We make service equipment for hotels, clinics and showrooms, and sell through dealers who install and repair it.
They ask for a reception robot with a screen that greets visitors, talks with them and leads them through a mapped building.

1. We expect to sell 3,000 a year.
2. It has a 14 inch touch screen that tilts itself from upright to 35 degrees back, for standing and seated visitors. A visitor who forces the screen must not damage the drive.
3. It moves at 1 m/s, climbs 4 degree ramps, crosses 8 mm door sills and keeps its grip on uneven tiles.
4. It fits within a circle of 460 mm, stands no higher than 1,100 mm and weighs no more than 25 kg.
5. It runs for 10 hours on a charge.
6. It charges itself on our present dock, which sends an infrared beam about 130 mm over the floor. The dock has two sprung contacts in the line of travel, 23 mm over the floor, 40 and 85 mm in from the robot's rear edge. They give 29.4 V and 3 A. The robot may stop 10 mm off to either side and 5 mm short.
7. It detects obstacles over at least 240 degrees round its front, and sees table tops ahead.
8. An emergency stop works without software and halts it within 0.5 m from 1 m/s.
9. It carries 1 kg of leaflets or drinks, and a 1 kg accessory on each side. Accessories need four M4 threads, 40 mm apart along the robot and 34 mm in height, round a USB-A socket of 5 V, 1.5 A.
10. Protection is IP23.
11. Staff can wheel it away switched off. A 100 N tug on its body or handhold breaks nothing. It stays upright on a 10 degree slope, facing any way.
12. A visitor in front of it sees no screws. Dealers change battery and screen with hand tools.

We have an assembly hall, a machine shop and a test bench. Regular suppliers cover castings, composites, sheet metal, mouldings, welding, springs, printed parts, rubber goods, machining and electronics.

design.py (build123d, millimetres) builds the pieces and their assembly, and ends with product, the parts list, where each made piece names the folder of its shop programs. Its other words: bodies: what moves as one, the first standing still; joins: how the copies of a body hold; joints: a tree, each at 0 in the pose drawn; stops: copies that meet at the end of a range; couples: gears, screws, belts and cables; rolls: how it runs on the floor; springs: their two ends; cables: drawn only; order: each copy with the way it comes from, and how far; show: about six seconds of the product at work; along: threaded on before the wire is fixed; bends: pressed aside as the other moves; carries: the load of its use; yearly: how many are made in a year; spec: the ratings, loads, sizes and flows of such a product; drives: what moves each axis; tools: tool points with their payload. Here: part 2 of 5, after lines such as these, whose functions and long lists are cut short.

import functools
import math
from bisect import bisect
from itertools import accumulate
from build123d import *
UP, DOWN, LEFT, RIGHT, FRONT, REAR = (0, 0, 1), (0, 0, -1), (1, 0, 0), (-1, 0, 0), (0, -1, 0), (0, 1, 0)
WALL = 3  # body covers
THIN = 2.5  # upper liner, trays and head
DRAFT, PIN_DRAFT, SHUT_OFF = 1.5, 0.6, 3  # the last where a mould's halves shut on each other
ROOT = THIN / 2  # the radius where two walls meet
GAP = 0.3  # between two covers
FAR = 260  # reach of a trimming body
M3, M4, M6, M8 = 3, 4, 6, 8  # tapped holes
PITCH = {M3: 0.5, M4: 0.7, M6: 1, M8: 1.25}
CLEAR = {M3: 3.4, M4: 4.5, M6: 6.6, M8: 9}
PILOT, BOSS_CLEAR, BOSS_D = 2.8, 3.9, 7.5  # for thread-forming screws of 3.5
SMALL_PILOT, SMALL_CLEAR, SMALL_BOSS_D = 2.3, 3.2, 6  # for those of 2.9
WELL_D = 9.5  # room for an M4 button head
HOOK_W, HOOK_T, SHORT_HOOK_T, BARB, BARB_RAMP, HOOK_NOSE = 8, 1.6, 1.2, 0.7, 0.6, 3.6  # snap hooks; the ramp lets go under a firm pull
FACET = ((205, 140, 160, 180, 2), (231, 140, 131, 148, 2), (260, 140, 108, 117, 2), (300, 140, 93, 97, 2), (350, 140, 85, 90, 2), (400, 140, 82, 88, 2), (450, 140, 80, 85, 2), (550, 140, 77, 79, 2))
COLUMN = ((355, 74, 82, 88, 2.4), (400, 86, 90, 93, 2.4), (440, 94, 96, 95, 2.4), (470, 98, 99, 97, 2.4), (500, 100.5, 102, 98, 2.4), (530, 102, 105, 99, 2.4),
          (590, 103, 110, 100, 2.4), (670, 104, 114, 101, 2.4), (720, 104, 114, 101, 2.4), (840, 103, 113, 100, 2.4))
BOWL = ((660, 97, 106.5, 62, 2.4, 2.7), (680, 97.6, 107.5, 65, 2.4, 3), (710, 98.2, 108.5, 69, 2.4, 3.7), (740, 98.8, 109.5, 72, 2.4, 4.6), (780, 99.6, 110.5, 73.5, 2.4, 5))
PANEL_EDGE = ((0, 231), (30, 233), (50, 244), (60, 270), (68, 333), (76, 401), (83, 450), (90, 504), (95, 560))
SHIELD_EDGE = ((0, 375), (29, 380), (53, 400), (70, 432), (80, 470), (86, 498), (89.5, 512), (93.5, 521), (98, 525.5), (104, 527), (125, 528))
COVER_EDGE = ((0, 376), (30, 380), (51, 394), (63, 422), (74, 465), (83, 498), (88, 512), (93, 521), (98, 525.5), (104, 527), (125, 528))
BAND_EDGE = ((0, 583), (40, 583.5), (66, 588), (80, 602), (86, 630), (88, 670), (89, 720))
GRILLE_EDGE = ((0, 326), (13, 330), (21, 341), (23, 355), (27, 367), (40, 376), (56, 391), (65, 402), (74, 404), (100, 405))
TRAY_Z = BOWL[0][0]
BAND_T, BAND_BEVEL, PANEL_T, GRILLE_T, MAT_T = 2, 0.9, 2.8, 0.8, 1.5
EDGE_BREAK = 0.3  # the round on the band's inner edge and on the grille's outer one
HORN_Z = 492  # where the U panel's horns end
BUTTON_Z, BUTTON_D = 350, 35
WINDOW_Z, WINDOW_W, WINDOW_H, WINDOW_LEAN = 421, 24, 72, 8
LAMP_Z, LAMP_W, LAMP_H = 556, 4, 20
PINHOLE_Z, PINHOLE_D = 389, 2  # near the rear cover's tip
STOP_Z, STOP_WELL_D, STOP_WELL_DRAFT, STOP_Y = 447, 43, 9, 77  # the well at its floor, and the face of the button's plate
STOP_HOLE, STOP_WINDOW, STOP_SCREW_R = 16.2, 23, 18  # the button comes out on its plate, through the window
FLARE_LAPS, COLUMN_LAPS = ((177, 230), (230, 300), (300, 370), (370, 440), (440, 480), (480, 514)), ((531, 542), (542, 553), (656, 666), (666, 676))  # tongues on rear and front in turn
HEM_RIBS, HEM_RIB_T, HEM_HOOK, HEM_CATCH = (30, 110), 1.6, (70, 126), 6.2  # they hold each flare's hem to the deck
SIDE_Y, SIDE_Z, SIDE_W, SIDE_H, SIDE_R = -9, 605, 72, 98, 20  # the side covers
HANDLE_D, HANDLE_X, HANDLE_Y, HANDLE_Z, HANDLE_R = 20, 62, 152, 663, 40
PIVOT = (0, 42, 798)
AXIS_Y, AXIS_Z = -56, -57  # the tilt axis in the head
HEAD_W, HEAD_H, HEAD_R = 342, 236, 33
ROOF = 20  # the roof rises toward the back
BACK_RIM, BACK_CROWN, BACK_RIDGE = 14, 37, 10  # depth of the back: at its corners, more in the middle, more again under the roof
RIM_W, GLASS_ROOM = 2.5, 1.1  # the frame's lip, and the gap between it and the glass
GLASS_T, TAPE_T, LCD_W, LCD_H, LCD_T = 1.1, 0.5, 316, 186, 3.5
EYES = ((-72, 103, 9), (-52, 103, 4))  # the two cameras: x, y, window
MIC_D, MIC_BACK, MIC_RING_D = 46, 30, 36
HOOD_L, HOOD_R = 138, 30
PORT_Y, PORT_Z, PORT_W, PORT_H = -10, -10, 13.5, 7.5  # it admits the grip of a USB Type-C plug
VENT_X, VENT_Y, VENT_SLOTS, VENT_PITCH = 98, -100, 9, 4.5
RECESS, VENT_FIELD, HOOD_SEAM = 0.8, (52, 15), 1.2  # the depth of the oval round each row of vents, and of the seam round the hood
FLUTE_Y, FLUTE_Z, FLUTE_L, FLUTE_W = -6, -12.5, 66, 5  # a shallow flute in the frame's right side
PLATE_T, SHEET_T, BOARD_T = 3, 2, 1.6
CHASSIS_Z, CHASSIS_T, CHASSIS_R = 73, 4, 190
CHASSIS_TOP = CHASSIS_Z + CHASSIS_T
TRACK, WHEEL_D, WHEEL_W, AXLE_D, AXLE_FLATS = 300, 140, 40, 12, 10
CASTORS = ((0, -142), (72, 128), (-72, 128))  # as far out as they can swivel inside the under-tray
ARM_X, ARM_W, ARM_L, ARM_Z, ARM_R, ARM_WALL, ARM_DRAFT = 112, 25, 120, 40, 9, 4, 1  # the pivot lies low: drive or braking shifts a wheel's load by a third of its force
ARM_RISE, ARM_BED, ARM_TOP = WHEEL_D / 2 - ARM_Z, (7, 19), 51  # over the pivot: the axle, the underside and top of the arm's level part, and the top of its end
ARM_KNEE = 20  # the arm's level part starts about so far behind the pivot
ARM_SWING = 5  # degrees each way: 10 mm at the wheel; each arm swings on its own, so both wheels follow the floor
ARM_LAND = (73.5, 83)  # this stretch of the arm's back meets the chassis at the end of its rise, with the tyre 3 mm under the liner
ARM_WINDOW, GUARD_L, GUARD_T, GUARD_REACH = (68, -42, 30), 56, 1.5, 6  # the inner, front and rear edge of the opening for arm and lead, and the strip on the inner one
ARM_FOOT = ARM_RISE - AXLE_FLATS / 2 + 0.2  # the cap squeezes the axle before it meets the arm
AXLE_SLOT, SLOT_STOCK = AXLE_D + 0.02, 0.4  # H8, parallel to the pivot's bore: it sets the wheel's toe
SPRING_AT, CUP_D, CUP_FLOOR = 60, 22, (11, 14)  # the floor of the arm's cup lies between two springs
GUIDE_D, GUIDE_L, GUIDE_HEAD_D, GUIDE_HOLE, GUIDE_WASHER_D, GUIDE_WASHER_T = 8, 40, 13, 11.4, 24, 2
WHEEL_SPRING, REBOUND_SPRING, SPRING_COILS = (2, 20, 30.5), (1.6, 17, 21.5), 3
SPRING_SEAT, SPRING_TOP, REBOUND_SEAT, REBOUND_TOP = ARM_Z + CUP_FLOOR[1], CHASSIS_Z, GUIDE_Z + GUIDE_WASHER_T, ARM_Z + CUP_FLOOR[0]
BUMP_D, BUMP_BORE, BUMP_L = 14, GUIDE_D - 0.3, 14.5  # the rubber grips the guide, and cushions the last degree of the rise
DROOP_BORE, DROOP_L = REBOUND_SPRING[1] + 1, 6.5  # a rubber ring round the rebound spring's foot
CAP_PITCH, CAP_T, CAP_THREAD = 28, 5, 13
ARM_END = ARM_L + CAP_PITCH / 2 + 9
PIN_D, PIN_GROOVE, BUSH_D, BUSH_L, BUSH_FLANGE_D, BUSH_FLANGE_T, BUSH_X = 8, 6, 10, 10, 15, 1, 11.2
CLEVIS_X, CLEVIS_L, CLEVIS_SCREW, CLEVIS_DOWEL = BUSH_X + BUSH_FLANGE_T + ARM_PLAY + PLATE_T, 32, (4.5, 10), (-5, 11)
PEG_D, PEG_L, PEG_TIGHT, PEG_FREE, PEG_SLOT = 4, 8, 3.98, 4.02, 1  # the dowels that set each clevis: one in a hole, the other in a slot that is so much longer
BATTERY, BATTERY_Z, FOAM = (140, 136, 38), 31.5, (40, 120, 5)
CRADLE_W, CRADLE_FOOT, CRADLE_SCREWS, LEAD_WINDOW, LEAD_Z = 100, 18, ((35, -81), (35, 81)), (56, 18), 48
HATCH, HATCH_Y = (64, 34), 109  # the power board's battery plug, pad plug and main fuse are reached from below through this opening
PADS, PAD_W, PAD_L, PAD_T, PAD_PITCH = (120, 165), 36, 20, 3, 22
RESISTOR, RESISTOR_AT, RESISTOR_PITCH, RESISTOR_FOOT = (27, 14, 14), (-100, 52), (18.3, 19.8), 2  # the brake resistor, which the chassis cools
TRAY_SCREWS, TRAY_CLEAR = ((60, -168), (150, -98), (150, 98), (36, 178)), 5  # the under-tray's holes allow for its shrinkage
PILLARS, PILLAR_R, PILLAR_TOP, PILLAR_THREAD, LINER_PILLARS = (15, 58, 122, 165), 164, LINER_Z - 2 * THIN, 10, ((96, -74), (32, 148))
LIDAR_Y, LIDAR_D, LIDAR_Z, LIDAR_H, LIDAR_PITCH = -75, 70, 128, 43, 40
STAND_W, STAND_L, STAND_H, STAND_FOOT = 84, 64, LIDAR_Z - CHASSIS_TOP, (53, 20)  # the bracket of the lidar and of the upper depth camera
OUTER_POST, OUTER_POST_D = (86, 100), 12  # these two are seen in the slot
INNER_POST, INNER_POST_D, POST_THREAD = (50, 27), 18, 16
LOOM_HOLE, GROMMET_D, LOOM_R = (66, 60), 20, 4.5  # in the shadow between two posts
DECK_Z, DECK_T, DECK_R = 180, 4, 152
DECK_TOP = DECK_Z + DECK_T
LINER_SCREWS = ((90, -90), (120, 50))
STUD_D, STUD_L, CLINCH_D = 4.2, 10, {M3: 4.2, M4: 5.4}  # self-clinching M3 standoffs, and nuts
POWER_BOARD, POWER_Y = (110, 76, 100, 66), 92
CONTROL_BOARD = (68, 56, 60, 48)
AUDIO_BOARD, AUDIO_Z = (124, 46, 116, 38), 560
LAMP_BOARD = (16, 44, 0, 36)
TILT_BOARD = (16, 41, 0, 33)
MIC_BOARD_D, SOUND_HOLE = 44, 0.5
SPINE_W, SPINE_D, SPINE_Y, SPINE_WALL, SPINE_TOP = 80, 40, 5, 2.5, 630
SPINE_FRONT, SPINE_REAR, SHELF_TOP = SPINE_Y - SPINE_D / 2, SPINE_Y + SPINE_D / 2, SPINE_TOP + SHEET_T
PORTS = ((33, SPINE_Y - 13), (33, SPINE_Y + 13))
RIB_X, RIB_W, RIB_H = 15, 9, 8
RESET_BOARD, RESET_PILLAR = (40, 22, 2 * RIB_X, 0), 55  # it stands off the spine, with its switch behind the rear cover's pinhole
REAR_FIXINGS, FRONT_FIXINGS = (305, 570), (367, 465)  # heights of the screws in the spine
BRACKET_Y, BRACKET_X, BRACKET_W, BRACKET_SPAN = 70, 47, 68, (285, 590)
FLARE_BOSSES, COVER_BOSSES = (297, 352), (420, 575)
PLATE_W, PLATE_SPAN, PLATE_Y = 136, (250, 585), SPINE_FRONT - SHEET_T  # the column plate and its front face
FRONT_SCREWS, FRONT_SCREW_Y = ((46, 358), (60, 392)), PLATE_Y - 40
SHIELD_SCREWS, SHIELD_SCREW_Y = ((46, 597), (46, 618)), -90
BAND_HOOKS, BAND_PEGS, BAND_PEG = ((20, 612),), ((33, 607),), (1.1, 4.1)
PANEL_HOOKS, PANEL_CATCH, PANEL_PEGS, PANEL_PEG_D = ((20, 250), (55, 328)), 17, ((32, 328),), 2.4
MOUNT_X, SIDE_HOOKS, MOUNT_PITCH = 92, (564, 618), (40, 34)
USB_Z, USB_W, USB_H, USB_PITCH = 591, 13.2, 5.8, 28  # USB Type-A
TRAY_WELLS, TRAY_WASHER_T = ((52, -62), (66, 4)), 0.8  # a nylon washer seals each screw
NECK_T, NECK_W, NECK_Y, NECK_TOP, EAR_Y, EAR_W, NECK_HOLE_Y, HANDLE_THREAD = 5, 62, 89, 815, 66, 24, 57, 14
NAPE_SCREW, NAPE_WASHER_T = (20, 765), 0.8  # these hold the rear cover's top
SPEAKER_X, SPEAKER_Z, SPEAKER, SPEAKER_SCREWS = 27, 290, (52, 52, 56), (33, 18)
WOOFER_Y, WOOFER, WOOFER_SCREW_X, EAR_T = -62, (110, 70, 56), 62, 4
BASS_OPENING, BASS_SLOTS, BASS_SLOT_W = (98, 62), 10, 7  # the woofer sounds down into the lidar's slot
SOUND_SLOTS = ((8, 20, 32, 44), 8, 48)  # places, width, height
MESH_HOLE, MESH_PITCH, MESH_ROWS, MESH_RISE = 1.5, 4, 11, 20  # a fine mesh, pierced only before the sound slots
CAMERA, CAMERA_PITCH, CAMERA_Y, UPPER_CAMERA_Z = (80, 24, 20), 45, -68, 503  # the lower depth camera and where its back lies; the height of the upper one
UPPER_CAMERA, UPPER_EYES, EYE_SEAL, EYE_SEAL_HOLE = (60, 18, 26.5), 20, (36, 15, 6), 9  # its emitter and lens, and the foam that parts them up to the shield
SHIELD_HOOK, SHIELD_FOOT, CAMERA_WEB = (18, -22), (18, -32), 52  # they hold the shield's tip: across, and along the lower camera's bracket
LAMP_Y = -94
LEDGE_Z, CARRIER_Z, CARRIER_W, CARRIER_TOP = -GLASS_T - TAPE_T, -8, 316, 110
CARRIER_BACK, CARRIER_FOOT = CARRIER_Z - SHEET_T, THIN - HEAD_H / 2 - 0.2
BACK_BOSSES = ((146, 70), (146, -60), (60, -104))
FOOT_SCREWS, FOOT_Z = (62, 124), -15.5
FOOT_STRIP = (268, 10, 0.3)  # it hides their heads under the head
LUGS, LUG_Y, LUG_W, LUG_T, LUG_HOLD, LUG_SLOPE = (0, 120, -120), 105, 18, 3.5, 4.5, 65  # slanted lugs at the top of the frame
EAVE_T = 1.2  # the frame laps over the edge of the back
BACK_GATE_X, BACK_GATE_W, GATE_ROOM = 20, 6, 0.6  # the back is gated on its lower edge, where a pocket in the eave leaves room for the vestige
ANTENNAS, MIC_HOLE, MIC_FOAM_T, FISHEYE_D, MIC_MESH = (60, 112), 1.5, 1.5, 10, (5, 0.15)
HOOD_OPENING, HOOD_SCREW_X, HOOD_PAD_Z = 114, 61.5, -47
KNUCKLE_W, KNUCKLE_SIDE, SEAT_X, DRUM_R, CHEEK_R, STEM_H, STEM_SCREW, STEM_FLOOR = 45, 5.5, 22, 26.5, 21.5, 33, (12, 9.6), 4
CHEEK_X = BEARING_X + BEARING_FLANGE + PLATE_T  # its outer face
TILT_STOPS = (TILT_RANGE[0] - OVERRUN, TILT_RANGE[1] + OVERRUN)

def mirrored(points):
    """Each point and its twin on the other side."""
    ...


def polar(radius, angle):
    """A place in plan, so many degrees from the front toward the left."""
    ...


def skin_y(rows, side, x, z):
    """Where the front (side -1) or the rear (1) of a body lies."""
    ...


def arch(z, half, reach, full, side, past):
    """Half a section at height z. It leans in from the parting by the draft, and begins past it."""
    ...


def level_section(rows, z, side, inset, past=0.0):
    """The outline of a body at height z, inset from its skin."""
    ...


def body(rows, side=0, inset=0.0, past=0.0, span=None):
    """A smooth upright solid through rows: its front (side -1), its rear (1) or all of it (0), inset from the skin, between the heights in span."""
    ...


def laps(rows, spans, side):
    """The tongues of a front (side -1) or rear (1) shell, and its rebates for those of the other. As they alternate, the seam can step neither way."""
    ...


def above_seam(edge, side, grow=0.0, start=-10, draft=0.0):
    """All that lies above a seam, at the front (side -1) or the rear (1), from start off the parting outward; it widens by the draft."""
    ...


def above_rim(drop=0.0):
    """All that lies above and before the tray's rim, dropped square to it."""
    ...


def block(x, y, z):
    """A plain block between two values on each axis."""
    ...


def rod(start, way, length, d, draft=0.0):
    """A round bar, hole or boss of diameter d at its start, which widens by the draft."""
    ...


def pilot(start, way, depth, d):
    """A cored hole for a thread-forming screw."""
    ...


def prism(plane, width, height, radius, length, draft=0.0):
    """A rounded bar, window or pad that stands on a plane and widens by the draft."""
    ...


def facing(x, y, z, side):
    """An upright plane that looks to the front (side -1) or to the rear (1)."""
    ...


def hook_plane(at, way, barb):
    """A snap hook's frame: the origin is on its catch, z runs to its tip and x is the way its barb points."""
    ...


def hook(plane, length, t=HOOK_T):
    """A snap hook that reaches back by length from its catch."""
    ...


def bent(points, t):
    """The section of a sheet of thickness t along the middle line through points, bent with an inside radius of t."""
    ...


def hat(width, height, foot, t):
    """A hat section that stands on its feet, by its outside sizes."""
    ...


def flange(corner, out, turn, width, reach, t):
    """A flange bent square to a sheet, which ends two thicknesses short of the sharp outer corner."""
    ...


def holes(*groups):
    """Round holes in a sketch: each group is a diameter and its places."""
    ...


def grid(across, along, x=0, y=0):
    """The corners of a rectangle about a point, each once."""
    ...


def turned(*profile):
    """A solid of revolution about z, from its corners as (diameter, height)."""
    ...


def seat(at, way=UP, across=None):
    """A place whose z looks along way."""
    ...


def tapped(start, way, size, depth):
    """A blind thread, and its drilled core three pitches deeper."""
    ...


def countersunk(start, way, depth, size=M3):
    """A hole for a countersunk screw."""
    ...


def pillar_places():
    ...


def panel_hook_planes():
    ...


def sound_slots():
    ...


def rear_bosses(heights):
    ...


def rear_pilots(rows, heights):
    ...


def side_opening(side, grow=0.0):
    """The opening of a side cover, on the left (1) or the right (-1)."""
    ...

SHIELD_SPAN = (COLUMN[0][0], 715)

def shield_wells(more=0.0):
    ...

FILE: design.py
def shield_hook_planes():
    return [hook_plane(camera_plane().from_local_coords((run - 0.4, x, -SHEET_T - 0.05)), REAR, UP) for x, run in mirrored([SHIELD_HOOK])]


def make_shield():
    bosses = [rod((0, LAMP_Y, LAMP_Z + way * LAMP_BOARD[3] / 2), FRONT, 20, SMALL_BOSS_D, 1) for way in (1, -1)]
    feet = [rod(camera_plane().from_local_coords((run, x, 0.2)), FRONT, 28, 2.4, PIN_DRAFT) for x, run in mirrored([SHIELD_FOOT])]
    hooks, (tongues, rebates) = [hook(plane, 28) for plane in shield_hook_planes()], laps(COLUMN, COLUMN_LAPS, -1)
    with BuildPart() as shield:
        add(body(COLUMN, -1, 0, 0, SHIELD_SPAN))
        add(body(COLUMN, -1, WALL, 1, SHIELD_SPAN) - (shield_wells(THIN) + bosses + hooks + feet), mode=Mode.SUBTRACT)  # bosses, hooks and feet
        add(tongues)
        add(rebates, mode=Mode.SUBTRACT)
        add(above_seam(SHIELD_EDGE, -1, -GAP), mode=Mode.INTERSECT)
        add(above_rim(THIN + 0.2), mode=Mode.SUBTRACT)
        add([side_opening(1), side_opening(-1)], mode=Mode.SUBTRACT)
        add([prism(facing(0, -60, WINDOW_Z, -1), WINDOW_W, WINDOW_H, WINDOW_W / 2, 60), prism(facing(0, -60, LAMP_Z, -1), LAMP_W, LAMP_H, LAMP_W / 2, 60)], mode=Mode.SUBTRACT)
        add(shield_wells(), mode=Mode.SUBTRACT)  # behind the band
        add([rod((x, -60, z), FRONT, 60, CLEAR[M4]) for x, z in mirrored(SHIELD_SCREWS)] + [rod((x, -60, z), FRONT, 60, CLEAR[M6]) for x, z in mirrored(BAND_PEGS)], mode=Mode.SUBTRACT)
        add([prism(facing(x, -60, z - 1, -1), HOOK_W + 2, 6, 1, 60) for x, z in mirrored(BAND_HOOKS)], mode=Mode.SUBTRACT)
        add([pilot((0, LAMP_Y + 1, LAMP_Z + way * LAMP_BOARD[3] / 2), FRONT, 11, SMALL_PILOT) for way in (1, -1)], mode=Mode.SUBTRACT)
    return shield.part


def stop_well(more=0.0):
    return rod((0, STOP_Y - SHEET_T - more, STOP_Z), REAR, 30, STOP_WELL_D + 2 * more * 0.9, STOP_WELL_DRAFT)


def stop_screws():
    return grid(0, 2 * STOP_SCREW_R)


def make_rear_cover():
    floor, (tongues, rebates) = STOP_Y - SHEET_T, laps(COLUMN, COLUMN_LAPS, 1)
    bosses = [rod((x, floor - 9, STOP_Z + z), REAR, 9, SMALL_BOSS_D, 1) for x, z in stop_screws()] + [rod((x, NECK_Y, z), REAR, 15, SMALL_BOSS_D, 1) for x, z in mirrored([NAPE_SCREW])]
    shoulders = [prism(facing(x, NECK_Y + NECK_T, z, 1), HEM_RIB_T, 14, 0.5, 10, 1) for x, z in mirrored([NAPE_SCREW])]
    with BuildPart() as hollow:
        add(body(COLUMN, 1, WALL, 1))
        add(stop_well(THIN), mode=Mode.SUBTRACT)
        fillet(hollow.edges(Select.NEW).filter_by(GeomType.BSPLINE), ROOT)
        add([*rear_bosses(COVER_BOSSES), *bosses, *shoulders], mode=Mode.SUBTRACT)
    with BuildPart() as cover:
        add(body(COLUMN, 1))
        add(hollow.part, mode=Mode.SUBTRACT)
        add(tongues)
        add(above_seam(COVER_EDGE, 1, -GAP), mode=Mode.INTERSECT)
        add(above_rim(THIN + 0.2), mode=Mode.SUBTRACT)
        add([side_opening(1), side_opening(-1), stop_well(), rod((0, 60, PINHOLE_Z), REAR, 60, PINHOLE_D), *rebates], mode=Mode.SUBTRACT)
        add([prism(facing(0, floor, STOP_Z, -1), STOP_WINDOW, STOP_WINDOW, 4, THIN)] + [rod((x, 60, HANDLE_Z), REAR, 60, HANDLE_D + 2 * GAP) for x in (HANDLE_X, -HANDLE_X)], mode=Mode.SUBTRACT)
        add(rear_pilots(COLUMN, COVER_BOSSES) + [pilot((x, NECK_Y, z), REAR, 9.5, SMALL_PILOT) for x, z in mirrored([NAPE_SCREW])], mode=Mode.SUBTRACT)
        add([pilot((x, floor, STOP_Z + z), FRONT, 8, SMALL_PILOT) for x, z in stop_screws()], mode=Mode.SUBTRACT)
    return cover.part


def make_stop_plate():
    """The floor of the stop button's well"""
    with BuildPart() as plate:
        with BuildSketch():
            Circle(STOP_WELL_D / 2 - GAP)
            add(holes((STOP_HOLE, [(0, 0)]), (SMALL_CLEAR, stop_screws())), mode=Mode.SUBTRACT)
        extrude(amount=SHEET_T)
    return plate.part


def make_eye_seal():
    """It keeps the upper depth camera's light from reaching its lens by way of the shield"""
    wide, high, thick = EYE_SEAL
    with BuildPart() as seal:
        with BuildSketch():
            SlotOverall(wide, high)
            add(holes((EYE_SEAL_HOLE, grid(UPPER_EYES, 0))), mode=Mode.SUBTRACT)
        extrude(amount=thick)
    return seal.part


BAND_SPAN = (560, 700)


def band_hook_planes():
    return [hook_plane((x, SHIELD_SCREW_Y + SHEET_T + 0.05, z), REAR, UP) for x, z in mirrored(BAND_HOOKS)]


def make_band():
    pegs = [prism(facing(x, SHIELD_SCREW_Y + SHEET_T + 1, z, -1), *BAND_PEG, BAND_PEG[0] / 2, 28, PIN_DRAFT) for x, z in mirrored(BAND_PEGS)]
    with BuildPart() as band:
        add(body(COLUMN, -1, -BAND_T - GAP, 0, BAND_SPAN))
        add(body(COLUMN, -1, -GAP, 1, BAND_SPAN) - ([hook(plane, 28) for plane in band_hook_planes()] + pegs), mode=Mode.SUBTRACT)  # hooks and pegs
        add(above_seam(BAND_EDGE, -1), mode=Mode.INTERSECT)
        skin = min(band.faces(), key=lambda face: face.distance_to((0, -FAR, BAND_PEGS[0][1])))
        chamfer(max(skin.edges(), key=lambda edge: edge.length), BAND_BEVEL)
        back = max(band.faces().filter_by(lambda face: face.normal_at().Y > 0.5), key=lambda face: face.area)
        fillet(max(back.edges(), key=lambda edge: edge.length), EDGE_BREAK)
        add(above_rim(THIN + 0.2), mode=Mode.SUBTRACT)
    return band.part


def grille_field(gap=0.0):
    """The part of the U panel that the grille covers."""
    return block((-100, 100), (-FAR, -30), (FACET[0][0] + 5, GRILLE_EDGE[-1][1] - 1 - gap)) - above_seam(GRILLE_EDGE, -1, gap)


def make_u_panel():
    pegs = [rod((x, skin_y(FACET, -1, x, z) + 8, z), FRONT, 8, PANEL_PEG_D, PIN_DRAFT) for x, z in mirrored(PANEL_PEGS)]
    with BuildPart() as panel:
        add(body(FACET, -1))
        add(body(FACET, -1, PANEL_T, 1) - ([hook(plane, PANEL_CATCH + 6) for plane in panel_hook_planes()] + pegs), mode=Mode.SUBTRACT)  # hooks and pegs
        add(above_seam(PANEL_EDGE, -1, -GAP), mode=Mode.INTERSECT)
        add([above_seam(SHIELD_EDGE, -1, 0.1), block((-FAR, FAR), (-FAR, 0), (HORN_Z, 900))], mode=Mode.SUBTRACT)
        add(grille_field() - body(FACET, -1, GRILLE_T, 2), mode=Mode.SUBTRACT)
        add([rod((0, -40, BUTTON_Z), FRONT, 60, BUTTON_D + 1), *sound_slots()], mode=Mode.SUBTRACT)
    return panel.part


def mesh_holes():
    """Place and way of the grille's holes: two columns before each sound slot."""
    way = Vector(FRONT).rotate(Axis.X, -MESH_RISE)
    rows = [SPEAKER_Z + MESH_PITCH * (k - (MESH_ROWS - 1) / 2) for k in range(MESH_ROWS)]
    return [(Vector(x, skin_y(FACET, -1, x, z), z), way) for x, z in mirrored([(x + side * MESH_PITCH / 2, z) for x in SOUND_SLOTS[0] for side in (1, -1) for z in rows])]


def make_grille():
    with BuildPart() as grille:
        add(body(FACET, -1) - body(FACET, -1, GRILLE_T, 2))
        add(above_seam(PANEL_EDGE, -1, -GAP) & grille_field(0.5), mode=Mode.INTERSECT)
        add([rod(at - 3 * way, way, 6, MESH_HOLE) for at, way in mesh_holes()], mode=Mode.SUBTRACT)
        front = min(grille.faces(), key=lambda face: face.distance_to((0, -FAR, SPEAKER_Z + FAR / 2)))
        fillet(front.outer_wire().edges(), EDGE_BREAK)
    return grille.part


def make_lamp_lens():
    span = (LAMP_Z - 30, LAMP_Z + 30)
    with BuildPart() as lens:
        add(prism(facing(0, -90, LAMP_Z, -1), LAMP_W + 6, LAMP_H + 8, 2, 20) - body(COLUMN, -1, WALL + 2, 1, span))  # flange
        add([rod((0, LAMP_Y, LAMP_Z + way * (LAMP_H / 2 + 1.5)), FRONT, 10, 2.4, 1) for way in (1, -1)])  # legs that the board bears on
        add(body(COLUMN, -1, WALL, 1, SHIELD_SPAN), mode=Mode.INTERSECT)
        add(prism(facing(0, -90, LAMP_Z, -1), LAMP_W - 0.2, LAMP_H - 0.2, LAMP_W / 2 - 0.1, 20) & (body(COLUMN, -1, 0, 0, span) - body(COLUMN, -1, WALL + 1, 1, span)))
    return lens.part


SIDE_SPAN = (540, 670)


def side_hook_planes(side):
    return [hook_plane((side * (MOUNT_X - SHEET_T - 0.05), SIDE_Y, z), (-side, 0, 0), (0, 0, way)) for z, way in zip(SIDE_HOOKS, (-1, 1))]


def side_cover(side):
    feet = [rod((side * MOUNT_X, SIDE_Y + y, z), (side, 0, 0), 15, 2.4, 1) for y in (-22, 22) for z in SIDE_HOOKS]
    land = block((side * (MOUNT_X + 7.2), side * FAR), (SIDE_Y - HOOK_W, SIDE_Y + HOOK_W), (SIDE_SPAN[0] + 5, SIDE_HOOKS[0] + 0.8))
    with BuildPart() as cover:
        add(body(COLUMN, 0, 0, 0, SIDE_SPAN))
        add(body(COLUMN, 0, THIN, 0, SIDE_SPAN) - ([hook(plane, 18, SHORT_HOOK_T) for plane in side_hook_planes(side)] + feet + [land]), mode=Mode.SUBTRACT)  # hooks, feet and a flat land for the lower hook's slide
        add(side_opening(side, -2 * GAP), mode=Mode.INTERSECT)
    return cover.part


def make_left_cover():
    return side_cover(1)


def make_right_cover():
    return side_cover(-1)


def tray_wells(more=0.0):
    return [rod((x, y, SHELF_TOP + THIN - more), UP, TRAY_Z - SPINE_TOP - (4 if more else 0), WELL_D + 2 * more * 0.8, DRAFT) for x, y in mirrored(TRAY_WELLS)]


def bowl(more=0.0):
    """The tray's hollow, or with more, the wall round it. A cove leads from the floor into the wall."""
    radius, top = ROOT + more, TRAY_Z + ROOT
    cove = [(top - radius * math.cos(turn), ROOT - radius * math.sin(turn)) for turn in map(math.radians, range(0, 91, 30))]
    with BuildPart() as hollow:
        add(body(BOWL, 0, -more, 0, (top, BOWL[-1][0])))
        add(Solid.make_loft([level_section(BOWL, z, 0, inset) for z, inset in cove]))
    return hollow.part


def stem_window():
    return prism(facing(0, NECK_Y, PIVOT[2], -1), KNUCKLE_W, STEM_H + 1.2, 2, 20, 0.5)


def make_tray():
    with BuildPart() as tray:
        add(body(COLUMN, 0, 0, 0, (640, COLUMN[-1][0])))
        add(above_rim(THIN) + bowl(THIN), mode=Mode.INTERSECT)
        add([above_rim(), bowl()], mode=Mode.SUBTRACT)
        add(tray_wells(THIN))  # under the mat
        fillet(tray.edges(Select.NEW).filter_by(GeomType.CIRCLE), ROOT)
        add(tray_wells(), mode=Mode.SUBTRACT)
        add([rod((x, y, SPINE_TOP), UP, 10, CLEAR[M4]) for x, y in mirrored(TRAY_WELLS)] + [stem_window()], mode=Mode.SUBTRACT)
    return tray.part


def make_tray_mat():
    _, half, front, rear, full, rear_full = BOWL[0]
    with BuildPart() as mat:
        with BuildSketch():
            add(Face(Wire([arch(0, half - ROOT, front - ROOT, full, -1, 0), arch(0, half - ROOT, rear - ROOT, rear_full, 1, 0)])))
        extrude(amount=MAT_T, dir=UP)
    return mat.part


def make_handle():
    root = EAR_Y + NECK_T
    with BuildPart() as handle:
        with BuildLine():
            FilletPolyline((HANDLE_X, root), (HANDLE_X, HANDLE_Y), (-HANDLE_X, HANDLE_Y), (-HANDLE_X, root), radius=HANDLE_R)
        with BuildSketch(facing(HANDLE_X, root, 0, 1)):
            Circle(HANDLE_D / 2)
        sweep()
        add([tapped((x, root, 0), REAR, M6, HANDLE_THREAD) for x in (HANDLE_X, -HANDLE_X)], mode=Mode.SUBTRACT)
    return handle.part


# ---------------------------------------------------------------- Head covers
def back_depth(x, y):
    """How far the back lies behind the glass."""
    across = abs(x) / (HEAD_W / 2 + 6)
    down = max(-y, 0) / (HEAD_H / 2 + 9)
    ridge = 1 / (1 + math.exp((HEAD_H / 2 - 12 - y) / 11))
    return BACK_RIM + BACK_CROWN * (1 - across ** 5) * (1 - down ** 5) + BACK_RIDGE * ridge * (1 - across ** 2)

@functools.cache
def behind_back(inset):
    """All that lies behind the head's back, moved in by inset."""
    wires = []
    for y in range(-126, 155, 14):
        points = []
        for x in (k * 15 for k in range(-12, 13)):
            steep = math.hypot(1, back_depth(x + 0.5, y) - back_depth(x - 0.5, y), back_depth(x, y + 0.5) - back_depth(x, y - 0.5))
            points.append(Vector(x, y, inset * steep - back_depth(x, y)))
        corners = [points[-1], Vector(points[-1].X, y, -120), Vector(points[0].X, y, -120), points[0]]
        wires.append(Wire([Edge.make_spline(points, parameters=list(range(len(points)))), *(Edge.make_line(a, b) for a, b in zip(corners, corners[1:]))]))
    return Solid.make_loft(wires)


def head_outline(inset, front=0.0, back=-75):
    """The head's outline, drawn back from the glass with its draft and its rising roof."""
    with BuildPart() as outline:
        for z in (front, back):
            side, roof = -z * math.tan(math.radians(DRAFT)) - inset, -z * math.tan(math.radians(ROOF)) - inset / math.cos(math.radians(ROOF))
            with BuildSketch(Plane.XY.offset(z)):
                with Locations((0, (roof - side) / 2)):
                    RectangleRounded(HEAD_W + 2 * side, HEAD_H + side + roof, HEAD_R + side)
        loft(ruled=True)
    return outline.part


def roof_plane():
    """The middle of the microphone ring on the roof; z looks out."""
    return Plane((0, HEAD_H / 2 + MIC_BACK * math.tan(math.radians(ROOF)), -MIC_BACK), x_dir=LEFT, z_dir=(0, math.cos(math.radians(ROOF)), math.sin(math.radians(ROOF))))


def microphones():
    return [polar(MIC_RING_D / 2, 30 + 60 * k) for k in range(6)]


def roof_holes():
    """Start and diameter of the six microphone holes, and of the fisheye's window."""
    return [(roof_plane().from_local_coords(at), d) for at, d in [*[(at, MIC_HOLE) for at in microphones()], ((0, 0), FISHEYE_D + 0.2)]]


def foot_screws():
    """Where the heads of the four screws under the head lie."""
    return [(x, FOOT_Z * math.tan(math.radians(DRAFT)) - HEAD_H / 2 + 0.1, FOOT_Z) for x, in mirrored([(x,) for x in FOOT_SCREWS])]


def make_foot_strip():
    """Self-adhesive film over the screws under the head; it lies on the frame's drafted underside."""
    (long, wide, thick), lean = FOOT_STRIP, math.radians(DRAFT)
    return prism(Plane((0, FOOT_Z * math.tan(lean) - HEAD_H / 2, FOOT_Z), x_dir=LEFT, z_dir=(0, -math.cos(lean), math.sin(lean))), long, wide, 2, thick)


def port_opening():
    return prism(Plane((HEAD_W / 2 - THIN - 0.5, PORT_Y, PORT_Z), x_dir=REAR, z_dir=LEFT), PORT_W, PORT_H, 1, 20)


def flute():
    return prism(Plane((RECESS - HEAD_W / 2, FLUTE_Y, FLUTE_Z), x_dir=REAR, z_dir=RIGHT), FLUTE_L, FLUTE_W, FLUTE_W / 2, 20)


def lug_run(rise):
    """How far down the screen the frame slides as it comes off the carrier by rise."""
    return rise / math.tan(math.radians(LUG_SLOPE))


def lug(x):
    """A slanted blade that hooks behind the carrier; the screws under the head keep it there."""
    tip, root = CARRIER_BACK - LUG_HOLD, LEDGE_Z - THIN + 0.5
    edge = lambda z: LUG_Y - 0.15 - lug_run(z - CARRIER_BACK)
    with BuildPart() as blade:
        for z in (tip, root):
            with BuildSketch(Plane.XY.offset(z)):
                with Locations((x, edge(z) - LUG_T / 2)):
                    Rectangle(LUG_W + 2 * (z - tip) * math.tan(math.radians(DRAFT)), LUG_T)
        loft(ruled=True)
    return blade.part


def lug_window(x):
    """The mould reaches the lug's slope through this opening in the ledge."""
    low, high = LUG_Y - lug_run(LEDGE_Z - THIN - CARRIER_BACK), LUG_Y + lug_run(LUG_HOLD) + 0.5
    return prism(Plane((x, (low + high) / 2, CARRIER_BACK - LUG_HOLD)), LUG_W + 2, high - low, 0.5, LUG_HOLD - CARRIER_BACK, SHUT_OFF)


def gate_pocket():
    """Inside the frame's lower eave."""
    floor = 2 * THIN - back_depth(BACK_GATE_X, -HEAD_H / 2)
    return head_outline(EAVE_T + GAP - GATE_ROOM, floor) & block((BACK_GATE_X - BACK_GATE_W, BACK_GATE_X + BACK_GATE_W), (-FAR, 0), (-FAR, 0))


def head_frame_blank():
    """The frame as it leaves the mould."""
    with BuildPart() as hollow:
        add(head_outline(THIN, LEDGE_Z - THIN, -80))
        fillet(hollow.edges().group_by(Axis.Z)[-1], ROOT)
    with BuildPart() as frame:
        add(head_outline(0))
        fillet(frame.edges().group_by(Axis.Z)[-1], 1)
        add([hollow.part, head_outline(EAVE_T, 0, -80) & behind_back(THIN + 0.2), behind_back(0)], mode=Mode.SUBTRACT)
        add(gate_pocket(), mode=Mode.SUBTRACT)
        add(prism(Plane.XY.offset(LEDGE_Z), HEAD_W - 2 * RIM_W, HEAD_H - 2 * RIM_W, HEAD_R - RIM_W, 5), mode=Mode.SUBTRACT)
        add([lug_window(x) for x in LUGS], mode=Mode.SUBTRACT)  # under the glass
        add([lug(x) for x in LUGS] + [prism(Plane((x + way * (LUG_W / 2 + 4), LUG_Y - 3, CARRIER_Z)), 1.6, 10, 0.8, 4.5, DRAFT) for x in LUGS for way in (1, -1)])  # with a pad each side
        with BuildSketch(Plane.XY.offset(-6)):
            RectangleRounded(LCD_W + 3, LCD_H + 3, 2)
            with Locations(*[(x, y + 1) for x, y, _ in EYES]):
                SlotOverall(FISHEYE_D + 2, FISHEYE_D, rotation=90)
        extrude(amount=6, mode=Mode.SUBTRACT)
        add([port_opening(), flute(), *[countersunk(at, REAR, 4) for at in foot_screws()]], mode=Mode.SUBTRACT)
        with BuildSketch(roof_plane()):  # the ring round the microphones
            Circle(MIC_D / 2)
            Circle(MIC_D / 2 - 1, mode=Mode.SUBTRACT)
        extrude(amount=-0.5, mode=Mode.SUBTRACT)
    return frame.part


def make_head_frame():
    with BuildPart() as frame:
        add(head_frame_blank())
        add([rod(at, -roof_plane().z_dir, THIN, d) for at, d in roof_holes()], mode=Mode.SUBTRACT)
    return frame.part


def back_recesses(more=0.0):
    """The oval round each row of vents and the seam round the hood; with more, so much larger and deeper."""
    with BuildPart() as recesses:
        with BuildSketch():
            with Locations(*mirrored([(VENT_X, VENT_Y)])):
                SlotOverall(*(size + 2 * more for size in VENT_FIELD))
            with Locations((0, AXIS_Y)):
                SlotOverall(HOOD_L + 2 * (GAP + HOOD_SEAM + more), 2 * (HOOD_R + GAP + HOOD_SEAM + more))
                SlotOverall(HOOD_L + 2 * (GAP - more), 2 * (HOOD_R + GAP - more), mode=Mode.SUBTRACT)
        extrude(amount=-70)
        add(behind_back(RECESS + more), mode=Mode.INTERSECT)
    return recesses.part


def make_head_back():
    bosses = [rod((x, y, CARRIER_BACK), DOWN, 40, SMALL_BOSS_D, 0.7) for x, y in mirrored(BACK_BOSSES)]
    pads = [rod((x, AXIS_Y, HOOD_PAD_Z), DOWN, 4, BOSS_D, DRAFT) for x in (HOOD_SCREW_X, -HOOD_SCREW_X)]
    with BuildPart() as back:
        add(head_outline(EAVE_T + GAP) & behind_back(THIN))
        add(bosses + pads)
        add(behind_back(0), mode=Mode.SUBTRACT)
        add(back_recesses(), mode=Mode.SUBTRACT)
        add([pilot((x, y, CARRIER_BACK), DOWN, back_depth(x, y) + CARRIER_BACK - 5, SMALL_PILOT) for x, y in mirrored(BACK_BOSSES)], mode=Mode.SUBTRACT)
        with BuildSketch(Plane.XY.offset(-15)):
            with Locations((0, AXIS_Y)):  # under the hood
                SlotOverall(HOOD_OPENING, 2 * (HOOD_R - THIN))
                RectangleRounded(2 * CHEEK_X + 4, 2 * CHEEK_R + 3, 2)
                RectangleRounded(HOOD_OPENING, TILT_BOARD[1] + 2, 2)
            add(holes((SMALL_CLEAR, mirrored([(HOOD_SCREW_X, AXIS_Y)]))))
            with Locations(*mirrored([(VENT_X, VENT_Y)])):
                with GridLocations(VENT_PITCH, 0, VENT_SLOTS, 1):
                    SlotOverall(10, 1.6, rotation=90)
        extrude(amount=-45, mode=Mode.SUBTRACT)
    return back.part


def about_axis(radius, angle):
    """A place (y, z) in the head, about the tilt axis."""
    return AXIS_Y + radius * math.sin(math.radians(angle)), AXIS_Z - radius * math.cos(math.radians(angle))


def hood_body(inset):
    r, stand = HOOD_R - inset, 14 + inset
    with BuildPart() as dome:
        add(prism(Plane((0, AXIS_Y, AXIS_Z - r)), HOOD_L - 2 * inset - 1.5, 2 * r - 1.5, r - 0.75, r + stand, DRAFT))
        fillet(dome.edges().group_by(Axis.Z)[0], r - 2.5)
    return dome.part


def swept(width, near, far):
    """The corners of what a bar on the knuckle sweeps in the head from stop to stop, between two distances from the tilt axis."""
    edge = lambda angle, side, run: Vector(*about_axis(run, angle)) + Vector(*about_axis(width / 2, angle + 90 * side)) - Vector(AXIS_Y, AXIS_Z)
    return edge(TILT_STOPS[0], -1, near), edge(TILT_STOPS[0], -1, far), edge(TILT_STOPS[1], 1, far), edge(TILT_STOPS[1], 1, near)


def hood_slot():
    """What the knuckle's stem sweeps, with a gap all round."""
    with BuildPart() as slot:
        with BuildSketch(Plane.YZ):
            Polygon(*swept(STEM_H + 2, 5, 60), align=None)
        extrude(amount=KNUCKLE_W, both=True)
        add(prism(Plane((0, AXIS_Y, AXIS_Z + 20), x_dir=LEFT, z_dir=DOWN), KNUCKLE_W + 0.8, FAR, 1, 90, 0.7), mode=Mode.INTERSECT)
    return slot.part


def make_hood():
    places = [(x, AXIS_Y, AXIS_Z + 7) for x in (HOOD_SCREW_X, -HOOD_SCREW_X)]
    with BuildPart() as hood:
        add(hood_body(0))
        add(hood_body(THIN) - [rod(at, DOWN, 35, SMALL_BOSS_D - 0.6, PIN_DRAFT) for at in places], mode=Mode.SUBTRACT)  # bosses
        add(behind_back(0), mode=Mode.INTERSECT)
        add([hood_slot()] + [pilot(at, DOWN, 21.5, SMALL_PILOT) for at in places], mode=Mode.SUBTRACT)
    return hood.part


def make_mic_gasket():
    """Closed-cell foam tape that seals each microphone to its hole and grips the fisheye's barrel."""
    with BuildPart() as gasket:
        with BuildSketch():
            Circle(MIC_BOARD_D / 2)
            add(holes((3, microphones()), (FISHEYE_D - 1, [(0, 0)])), mode=Mode.SUBTRACT)
        extrude(amount=MIC_FOAM_T)
    return gasket.part


# ---------------------------------------------------------------- Chassis and suspension
def post_places():
    return mirrored([OUTER_POST, INNER_POST])


def stand_feet(y):
    return grid(2 * STAND_FOOT[0], 2 * STAND_FOOT[1], 0, y)


def across_clevis(x, y):
    """A place on a clevis's web, and the one diagonally across from it."""
    return [(x, y), (-x, -y)]


def on_clevises(place):
    return [(side * ARM_X + x, y - ARM_L) for side in (1, -1) for x, y in across_clevis(*place)]


def guides():
    return mirrored([(ARM_X, SPRING_AT - ARM_L)])


def resistor_screws(x=0, y=0):
    return [(x + way * RESISTOR_PITCH[0] / 2, y + way * RESISTOR_PITCH[1] / 2) for way in (1, -1)]


def chassis_studs():
    return grid(*CONTROL_BOARD[2:]) + grid(*POWER_BOARD[2:], 0, POWER_Y)


def make_chassis():
    inner, front, rear = ARM_WINDOW
    with BuildPart() as chassis:
        with BuildSketch() as plate:
            Circle(CHASSIS_R)
            for side in (1, -1):  # room for each wheel, and for its arm and lead
                with Locations((side * (TRACK / 2 - WHEEL_W / 2 - 4 + 50), 0)):
                    RectangleRounded(100, WHEEL_D + 16, 6, mode=Mode.SUBTRACT)
                with Locations((side * (inner + 45), (front + rear) / 2)):
                    RectangleRounded(90, rear - front, 6, mode=Mode.SUBTRACT)
            fillet([v for v in plate.vertices() if abs(v.X) > TRACK / 2], 5)
            with Locations((0, HATCH_Y)):
                RectangleRounded(*HATCH, 6, mode=Mode.SUBTRACT)
            add(holes((CLEAR[M8], CASTORS), (STUD_D, chassis_studs()), (M6 + 0.2, guides()), (CLEAR[M4], on_clevises(CLEVIS_SCREW) + pillar_places()), (PEG_TIGHT, on_clevises(CLEVIS_DOWEL)),
                      (M4, mirrored([*TRAY_SCREWS, *CRADLE_SCREWS, *LINER_PILLARS]) + stand_feet(LIDAR_Y)), (M3, resistor_screws(*RESISTOR_AT))), mode=Mode.SUBTRACT)
        extrude(amount=CHASSIS_T)
        add([countersunk((x, y, 0), UP, CHASSIS_T, M6) for x, y in post_places()], mode=Mode.SUBTRACT)  # no head stands over the battery
    return chassis.part


def clevis_slot():
    """The place of the slot for a clevis's second dowel; x runs along it, away from the first."""
    at = across_clevis(*CLEVIS_DOWEL)[1]
    return Plane(at, x_dir=at, z_dir=UP)


def make_clevis():
    """It hangs from its origin, under the chassis and over the pivot."""
    drop = CHASSIS_Z - ARM_Z
    with BuildPart() as clevis:
        Box(2 * (CLEVIS_X - 2 * PLATE_T), CLEVIS_L, PLATE_T, align=(Align.CENTER, Align.CENTER, Align.MAX))
        add([flange((side * CLEVIS_X, 0, 0), (side, 0, 0), DOWN, CLEVIS_L, drop + ARM_R, PLATE_T) for side in (1, -1)])
        fillet(clevis.edges().filter_by(Axis.X).group_by(Axis.Z)[0], 10)
        add(rod((-30, 0, -drop), LEFT, 60, PIN_D), mode=Mode.SUBTRACT)
        with BuildSketch():
            add(holes((M4, across_clevis(*CLEVIS_SCREW)), (PEG_FREE, [CLEVIS_DOWEL])))
            with Locations(clevis_slot()):
                SlotCenterToCenter(PEG_SLOT, PEG_FREE)
        extrude(amount=-PLATE_T, mode=Mode.SUBTRACT)
    return clevis.part


def pivot_pin_profile():
    """Corners as (diameter, height), from the head, which seats on z = 0."""
    d, groove = PIN_D - 0.05, -2 * CLEVIS_X - 0.2
    return [(11, 2), (12, 1.5), (12, 0), (d, 0), (d, groove), (PIN_GROOVE, groove), (PIN_GROOVE, groove - 0.8), (d, groove - 0.8), (d, groove - 2.4), (d - 1.2, groove - 3)]  # DIN 6799 groove


def make_pivot_pin():
    profile = pivot_pin_profile()
    return turned((0, profile[0][1]), *profile, (0, profile[-1][1]))


def bush_seat(side):
    """The recess for a bush's flange, and the cored half of its bore."""
    return seat((side * BUSH_X, 0, 0), (side, 0, 0)) * turned((0, -BUSH_X), (BUSH_D - 1.4, -BUSH_X), (BUSH_D - 0.5, 0), (BUSH_FLANGE_D + 0.4, 0), (BUSH_FLANGE_D + 2, 12), (0, 12))


def cap_screws():
    return [(0, ARM_L + way * CAP_PITCH / 2) for way in (-1, 1)]


def across_arm(*corners):
    """All that lies within an outline (y, z) in the arm's side view."""
    with BuildPart() as solid:
        with BuildSketch(Plane.YZ):
            Polygon(*corners, align=None)
        extrude(amount=ARM_W, both=True)
    return solid.part


def arm_back():
    """The arm's upper edge as (y, z): from the hub up to the spring's bed, over the land that stops it, and on over the axle."""
    swing = math.radians(ARM_SWING)
    land = [(y, (CHASSIS_Z - ARM_Z - y * math.sin(swing)) / math.cos(swing)) for y in ARM_LAND]
    return [(-ARM_R - 1, ARM_R), (ARM_R - 2, ARM_R), (ARM_KNEE - 3, ARM_BED[1]), (SPRING_AT + CUP_D / 2, ARM_BED[1]), *land, (2 * ARM_L - ARM_END, ARM_TOP), (ARM_END + 1, ARM_TOP)]


def arm_belly():
    return [(-ARM_R - 1, -ARM_R), (ARM_R - 2, -ARM_R), (ARM_KNEE - 1, ARM_BED[0]), (SPRING_AT + 22, ARM_BED[0]), (2 * ARM_L - ARM_END, ARM_FOOT), (ARM_END + 1, ARM_FOOT)]


def arm_pockets():
    """What the upper die forms: the trough round its bosses, the spring's cup, and the holes for the guide and the screws."""
    (low, high), start, end = ARM_BED, ARM_R, ARM_END - 3
    floor = [(start - 1, -2), (ARM_KNEE - 2.5, low + ARM_WALL), (SPRING_AT + 20, low + ARM_WALL), (2 * ARM_L - ARM_END - 2, ARM_FOOT + ARM_WALL), (ARM_L - 10, ARM_FOOT + ARM_WALL),
             (ARM_L - 9, ARM_FOOT + CAP_THREAD), (ARM_L + 9, ARM_FOOT + CAP_THREAD), (ARM_L + 10, ARM_FOOT + ARM_WALL), (end + 1, ARM_FOOT + ARM_WALL)]
    trough = prism(Plane((0, (start + end) / 2, ARM_TOP), x_dir=LEFT, z_dir=DOWN), ARM_W - 2 * (ARM_WALL - 1), end - start, 3, ARM_TOP + 3, -ARM_DRAFT) & across_arm(*floor, (end + 1, FAR), (start - 1, FAR))
    bosses = [rod((0, SPRING_AT, high), DOWN, high, CUP_D + 5, 2)]
    bosses += [rod((x, y, ARM_FOOT + CAP_THREAD), DOWN, CAP_THREAD, 2 * M6 + 0.5, 2) for x, y in cap_screws()]
    bosses += [prism(Plane((0, end - 2, ARM_FOOT + CAP_THREAD), x_dir=LEFT, z_dir=DOWN), 2 * M6 - 1, 8, 1, CAP_THREAD, 2)]  # ties the last boss to the end wall
    cores = [rod((x, y, ARM_FOOT), UP, CAP_THREAD + 1, 4, 1.5) for x, y in cap_screws()]
    under, over = CUP_FLOOR
    return [trough - bosses, *cores, rod((0, SPRING_AT, over), UP, high - over, CUP_D - 1, 3), rod((0, SPRING_AT, under), UP, over - under, GUIDE_HOLE, 3)]


def axle_slot(stock=0.0):
    """The slot for the hub motor's axle; as cast it has stock and draft."""
    floor, half = ARM_RISE + AXLE_FLATS / 2 - stock, AXLE_SLOT / 2 - stock
    return across_arm((ARM_L - half, ARM_FOOT - 1), (ARM_L + half, ARM_FOOT - 1), (ARM_L + half - stock, floor), (ARM_L - half + stock, floor))


def swing_arm_casting():
    """A cranked trough with a spring cup above and one below, about its pivot; y runs to the axle."""
    with BuildPart() as arm:
        add(prism(Plane((0, (ARM_END - ARM_R) / 2, ARM_TOP), x_dir=LEFT, z_dir=DOWN), ARM_W, ARM_END + ARM_R, 2, ARM_TOP + ARM_R, -ARM_DRAFT))
        add(rod((0, SPRING_AT, ARM_BED[1]), DOWN, ARM_BED[1], CUP_D + 2 * ARM_WALL, -DRAFT))
        with BuildSketch(Plane.YZ) as side:
            Polygon(*arm_belly(), *arm_back()[::-1], align=None)
            fillet(side.vertices().filter_by_position(Axis.X, 0, ARM_L), 2)
        extrude(amount=ARM_W, both=True, mode=Mode.INTERSECT)
        add([*arm_pockets(), axle_slot(SLOT_STOCK), bush_seat(1), bush_seat(-1)], mode=Mode.SUBTRACT)
        add(rod((0, SPRING_AT, CUP_FLOOR[0]), DOWN, CUP_FLOOR[0], DROOP_BORE, 5), mode=Mode.SUBTRACT)
    return arm.part


def make_swing_arm():
    with BuildPart() as arm:
        add(swing_arm_casting())
        add([rod((-BUSH_X, 0, 0), LEFT, 2 * BUSH_X, BUSH_D), axle_slot()] + [rod((x, y, ARM_FOOT), UP, CAP_THREAD + 1, M6) for x, y in cap_screws()], mode=Mode.SUBTRACT)
    return arm.part


def make_axle_cap():
    with BuildPart() as cap:
        with BuildSketch():
            RectangleRounded(ARM_W - 2, CAP_PITCH + 18, 5)
            add(holes((CLEAR[M6], grid(0, CAP_PITCH))), mode=Mode.SUBTRACT)
        extrude(amount=CAP_T)
    return cap.part


def tube(outer, inner, length):
    with BuildPart() as piece:
        with BuildSketch():
            Circle(outer / 2)
            Circle(inner / 2, mode=Mode.SUBTRACT)
        extrude(amount=length)
    return piece.part


def make_wheel_spring():
    wire, outside, _ = WHEEL_SPRING
    return tube(outside, outside - 2 * wire, SPRING_TOP - SPRING_SEAT)


def make_rebound_spring():
    wire, outside, _ = REBOUND_SPRING
    return tube(outside, outside - 2 * wire, REBOUND_TOP - REBOUND_SEAT)


def make_droop_stop():
    return tube(GUIDE_WASHER_D, DROOP_BORE, DROOP_L)


def make_bump_stop():
    return tube(BUMP_D, BUMP_BORE, BUMP_L)


def make_cradle():
    """The battery's strap; it hangs from its origin."""
    depth, (wide, long, _) = CHASSIS_Z - BATTERY_Z + SHEET_T, BATTERY
    side = wide / 2 + 0.5 + SHEET_T
    with BuildPart() as cradle:
        with BuildSketch(Plane((0, 0, 0), x_dir=FRONT, z_dir=LEFT)):
            add(hat(long + 1 + 2 * SHEET_T, depth, CRADLE_FOOT, SHEET_T))
        extrude(amount=CRADLE_W / 2, both=True)
        add(block((2 * SHEET_T - side, side - 2 * SHEET_T), (-20, 20), (-depth, SHEET_T - depth)))
        add([flange((way * side, 0, -depth), (way, 0, 0), UP, 40, 22, SHEET_T) for way in (1, -1)])
        with BuildSketch():
            add(holes((CLEAR[M4], mirrored(CRADLE_SCREWS))))
            with GridLocations(0, 64, 1, 2):
                RectangleRounded(64, 40, 8)
        extrude(amount=-depth, mode=Mode.SUBTRACT)
        add(prism(facing(0, 0, LEAD_Z - CHASSIS_Z, 1), *LEAD_WINDOW, 6, long), mode=Mode.SUBTRACT)  # the battery's plug passes here
    return cradle.part


def make_battery_pad():
    with BuildPart() as pad:
        with BuildSketch():
            RectangleRounded(*FOAM[:2], 4)
        extrude(amount=FOAM[2])
    return pad.part


def make_charging_pad():
    with BuildPart() as pad:
        with BuildSketch():
            RectangleRounded(PAD_W, PAD_L, 4)
        extrude(amount=PAD_T)
        add([countersunk((x, y, 0), UP, PAD_T) for x, y in grid(PAD_PITCH, 0)], mode=Mode.SUBTRACT)
    return pad.part


def make_sensor_bracket():
    with BuildPart() as bracket:
        with BuildSketch(Plane.XZ):
            add(hat(STAND_W, STAND_H, 20, SHEET_T))
        extrude(amount=STAND_L / 2, both=True)
        with BuildSketch():
            add(holes((CLEAR[M4], stand_feet(0)), (CLEAR[M3], grid(LIDAR_PITCH, LIDAR_PITCH) + grid(CAMERA_PITCH, 0)), (20, [(0, 0)])))
        extrude(amount=STAND_H, mode=Mode.SUBTRACT)
    return bracket.part


def post(d):
    length = DECK_Z - CHASSIS_TOP
    with BuildPart() as bar:
        Cylinder(d / 2, length, align=(Align.CENTER, Align.CENTER, Align.MIN))
        chamfer(bar.edges().filter_by(GeomType.CIRCLE), 0.5)
        add([tapped((0, 0, 0), UP, M6, POST_THREAD), tapped((0, 0, length), DOWN, M6, POST_THREAD)], mode=Mode.SUBTRACT)
    return bar.part


def make_outer_post():
    return post(OUTER_POST_D)


def make_inner_post():
    return post(INNER_POST_D)


# ---------------------------------------------------------------- Column frame
def make_deck():
    with BuildPart() as deck:
        with BuildSketch():
            Circle(DECK_R)
            add(holes((CLEAR[M6], post_places() + mirrored(PORTS)), (GROMMET_D, mirrored([LOOM_HOLE])), (M4, mirrored([*LINER_SCREWS, (WOOFER_SCREW_X, WOOFER_Y)])),
                      (70, mirrored([(108, -20)])), (56, [(0, 105)]), (36, mirrored([(42, -118)]))), mode=Mode.SUBTRACT)
            with Locations((0, WOOFER_Y)):
                RectangleRounded(*BASS_OPENING, 10, mode=Mode.SUBTRACT)
            with Locations(*grid(2 * HEM_HOOK[0], 2 * HEM_HOOK[1] - HEM_CATCH + 0.1)):  # for the flares' hooks
                RectangleRounded(HOOK_W + 2, HEM_CATCH, 0.5, mode=Mode.SUBTRACT)
        extrude(amount=DECK_T)
    return deck.part


def spine_section():
    """A box with a screw port in each corner and a rib behind each line of screws."""
    with BuildSketch() as section:
        with Locations((0, SPINE_Y)):
            RectangleRounded(SPINE_W, SPINE_D, 3)
            RectangleRounded(SPINE_W - 2 * SPINE_WALL, SPINE_D - 2 * SPINE_WALL, 1, mode=Mode.SUBTRACT)
            with GridLocations(2 * RIB_X, SPINE_D - RIB_H, 2, 2):
                RectangleRounded(RIB_W, RIB_H, 1.5)
        with Locations(*mirrored(PORTS)):
            RectangleRounded(12, 12, 2)
            Circle((M6 - PITCH[M6]) / 2, mode=Mode.SUBTRACT)
    return section.sketch


def reset_screws():
    return grid(*RESET_BOARD[2:], 0, PINHOLE_Z)


def spine_threads():
    """Each tapped hole as start, way, size and depth."""
    ends = [((x, y, z), way, M6, 16) for x, y in mirrored(PORTS) for z, way in ((DECK_TOP, UP), (SPINE_TOP, DOWN))]
    faces = ((SPINE_FRONT, REAR, FRONT_FIXINGS), (SPINE_REAR, FRONT, REAR_FIXINGS))
    reset = [((x, SPINE_REAR, z), FRONT, M3, RIB_H) for x, z in reset_screws()]
    return ends + reset + [((x, y, z), way, M4, RIB_H) for y, way, heights in faces for z in heights for x in (RIB_X, -RIB_X)]


def make_spine():
    with BuildPart() as spine:
        with BuildSketch(Plane.XY.offset(DECK_TOP)):
            add(spine_section())
        extrude(amount=SPINE_TOP - DECK_TOP)
        add([rod(start, way, depth, size) for start, way, size, depth in spine_threads()], mode=Mode.SUBTRACT)
    return spine.part


def cover_screws(heights):
    return mirrored([(BRACKET_X, z) for z in heights])


def make_rear_bracket():
    low, high = BRACKET_SPAN
    with BuildPart() as bracket:
        with BuildSketch(Plane((0, BRACKET_Y, low), x_dir=RIGHT, z_dir=UP)):
            add(hat(BRACKET_W, BRACKET_Y - SPINE_REAR, 22, SHEET_T))
        extrude(amount=high - low)
        with BuildSketch(Plane.XZ):
            add(holes((CLEAR[M4], mirrored([(RIB_X, z) for z in REAR_FIXINGS]) + cover_screws(FLARE_BOSSES + COVER_BOSSES)), (CLEAR[M3], reset_screws())))
        extrude(amount=-BRACKET_Y, mode=Mode.SUBTRACT)
    return bracket.part


def speaker_screws():
    return mirrored([(SPEAKER_X + SPEAKER_SCREWS[0], SPEAKER_Z + way * SPEAKER_SCREWS[1]) for way in (-1, 1)])


def column_nuts():
    return speaker_screws() + mirrored(FRONT_SCREWS) + stand_feet(UPPER_CAMERA_Z)


def make_column_plate():
    low, high = PLATE_SPAN
    with BuildPart() as plate:
        with BuildSketch(Plane.XZ.offset(-SPINE_FRONT)):
            with Locations((0, (low + high) / 2)):
                RectangleRounded(PLATE_W, high - low, 5)
            with Locations((0, WINDOW_Z - 4), (0, UPPER_CAMERA_Z + 30), (0, SPEAKER_Z + 20)):
                RectangleRounded(60, 70, 10, mode=Mode.SUBTRACT)
            add(holes((CLEAR[M4], mirrored([(RIB_X, z) for z in FRONT_FIXINGS])), (STUD_D, grid(*AUDIO_BOARD[2:], 0, AUDIO_Z)), (CLINCH_D[M4], column_nuts())), mode=Mode.SUBTRACT)
        extrude(amount=SHEET_T)
    return plate.part


def camera_plane():
    """The back of the lower depth camera; z looks forward and down, x runs up its length."""
    lean = math.radians(WINDOW_LEAN)
    return Plane((0, CAMERA_Y, WINDOW_Z + (CAMERA[2] + 2) * math.sin(lean)), x_dir=(0, -math.sin(lean), math.cos(lean)), z_dir=(0, -math.cos(lean), -math.sin(lean)))

def make_camera_bracket():
    (low, high), foot, web = FRONT_FIXINGS, PLATE_Y - SHEET_T / 2, camera_plane().offset(-SHEET_T / 2)
    corners = [web.from_local_coords((run, 0, 0)) for run in (-39, 30)]
    with BuildPart() as bracket:
        with BuildSketch(Plane.YZ):
            add(bent([(foot, low - 8), (foot, corners[0].Z), *[(c.Y, c.Z) for c in corners], (foot, corners[1].Z), (foot, high + 8)], SHEET_T))
        extrude(amount=CAMERA_WEB / 2, both=True)
        add([rod((x, SPINE_FRONT, z), FRONT, 6, CLEAR[M4]) for x, z in mirrored([(RIB_X, z) for z in FRONT_FIXINGS])], mode=Mode.SUBTRACT)
        with BuildSketch(web):
            add(holes((CLEAR[M3], grid(CAMERA_PITCH, 0)), (16, [(0, 0)])))
            with Locations(*[(run - 2, x) for x, run in mirrored([SHIELD_HOOK])]):
                RectangleRounded(4, HOOK_W + 2, 0.5)
        extrude(amount=SHEET_T, both=True, mode=Mode.SUBTRACT)
    return bracket.part


def make_top_plate():
    """The shelf on the spine. Its side flanges take accessories and the side covers, its front flange the shield and the band."""
    side, front = MOUNT_X - 2 * SHEET_T, SHIELD_SCREW_Y + 2 * SHEET_T
    half = [(55, front), (55, front + 8), (side, SIDE_Y - 36), (side, SIDE_Y + 36), (side - 30, 40)]
    with BuildPart() as plate:
        with BuildSketch(Plane.XY.offset(SPINE_TOP)):
            Polygon(*half, *[(-x, y) for x, y in half[::-1]], align=None)
            add(holes((CLEAR[M6], mirrored(PORTS)), (CLINCH_D[M4], mirrored(TRAY_WELLS)), (44, [(0, -48)])), mode=Mode.SUBTRACT)
        extrude(amount=SHEET_T)
        add([flange((way * MOUNT_X, SIDE_Y, SHELF_TOP), (way, 0, 0), DOWN, 60, SHELF_TOP - SIDE_HOOKS[0] + 7, SHEET_T) for way in (1, -1)])
        add(flange((0, SHIELD_SCREW_Y, SHELF_TOP), FRONT, DOWN, 110, SHELF_TOP - SHIELD_SCREWS[0][1] + 8, SHEET_T))
        with BuildSketch(Plane.YZ):
            add(holes((CLINCH_D[M4], grid(*MOUNT_PITCH, SIDE_Y, USB_Z)), (CLEAR[M3], grid(USB_PITCH, 0, SIDE_Y, USB_Z))))
            with Locations((SIDE_Y, USB_Z)):
                RectangleRounded(USB_W + 2.4, USB_H + 2.4, 1)
            with Locations((SIDE_Y, SIDE_HOOKS[0] + 1.8), (SIDE_Y, SIDE_HOOKS[1] - 1.8)):
                RectangleRounded(HOOK_W + 2, 3.7, 0.5)
        extrude(amount=MOUNT_X, both=True, mode=Mode.SUBTRACT)
        with BuildSketch(Plane.XZ):
            add(holes((CLINCH_D[M4], mirrored(SHIELD_SCREWS)), (BAND_PEG[1] + GAP, mirrored(BAND_PEGS))))
            with Locations(*[(x, z - 1.8) for x, z in mirrored(BAND_HOOKS)]):
                RectangleRounded(HOOK_W + 2, 3.7, 0.5)
        extrude(amount=-SHIELD_SCREW_Y, mode=Mode.SUBTRACT)
    return plate.part


def stem_screws():
    return grid(2 * STEM_SCREW[0], 2 * STEM_SCREW[1], 0, PIVOT[2])
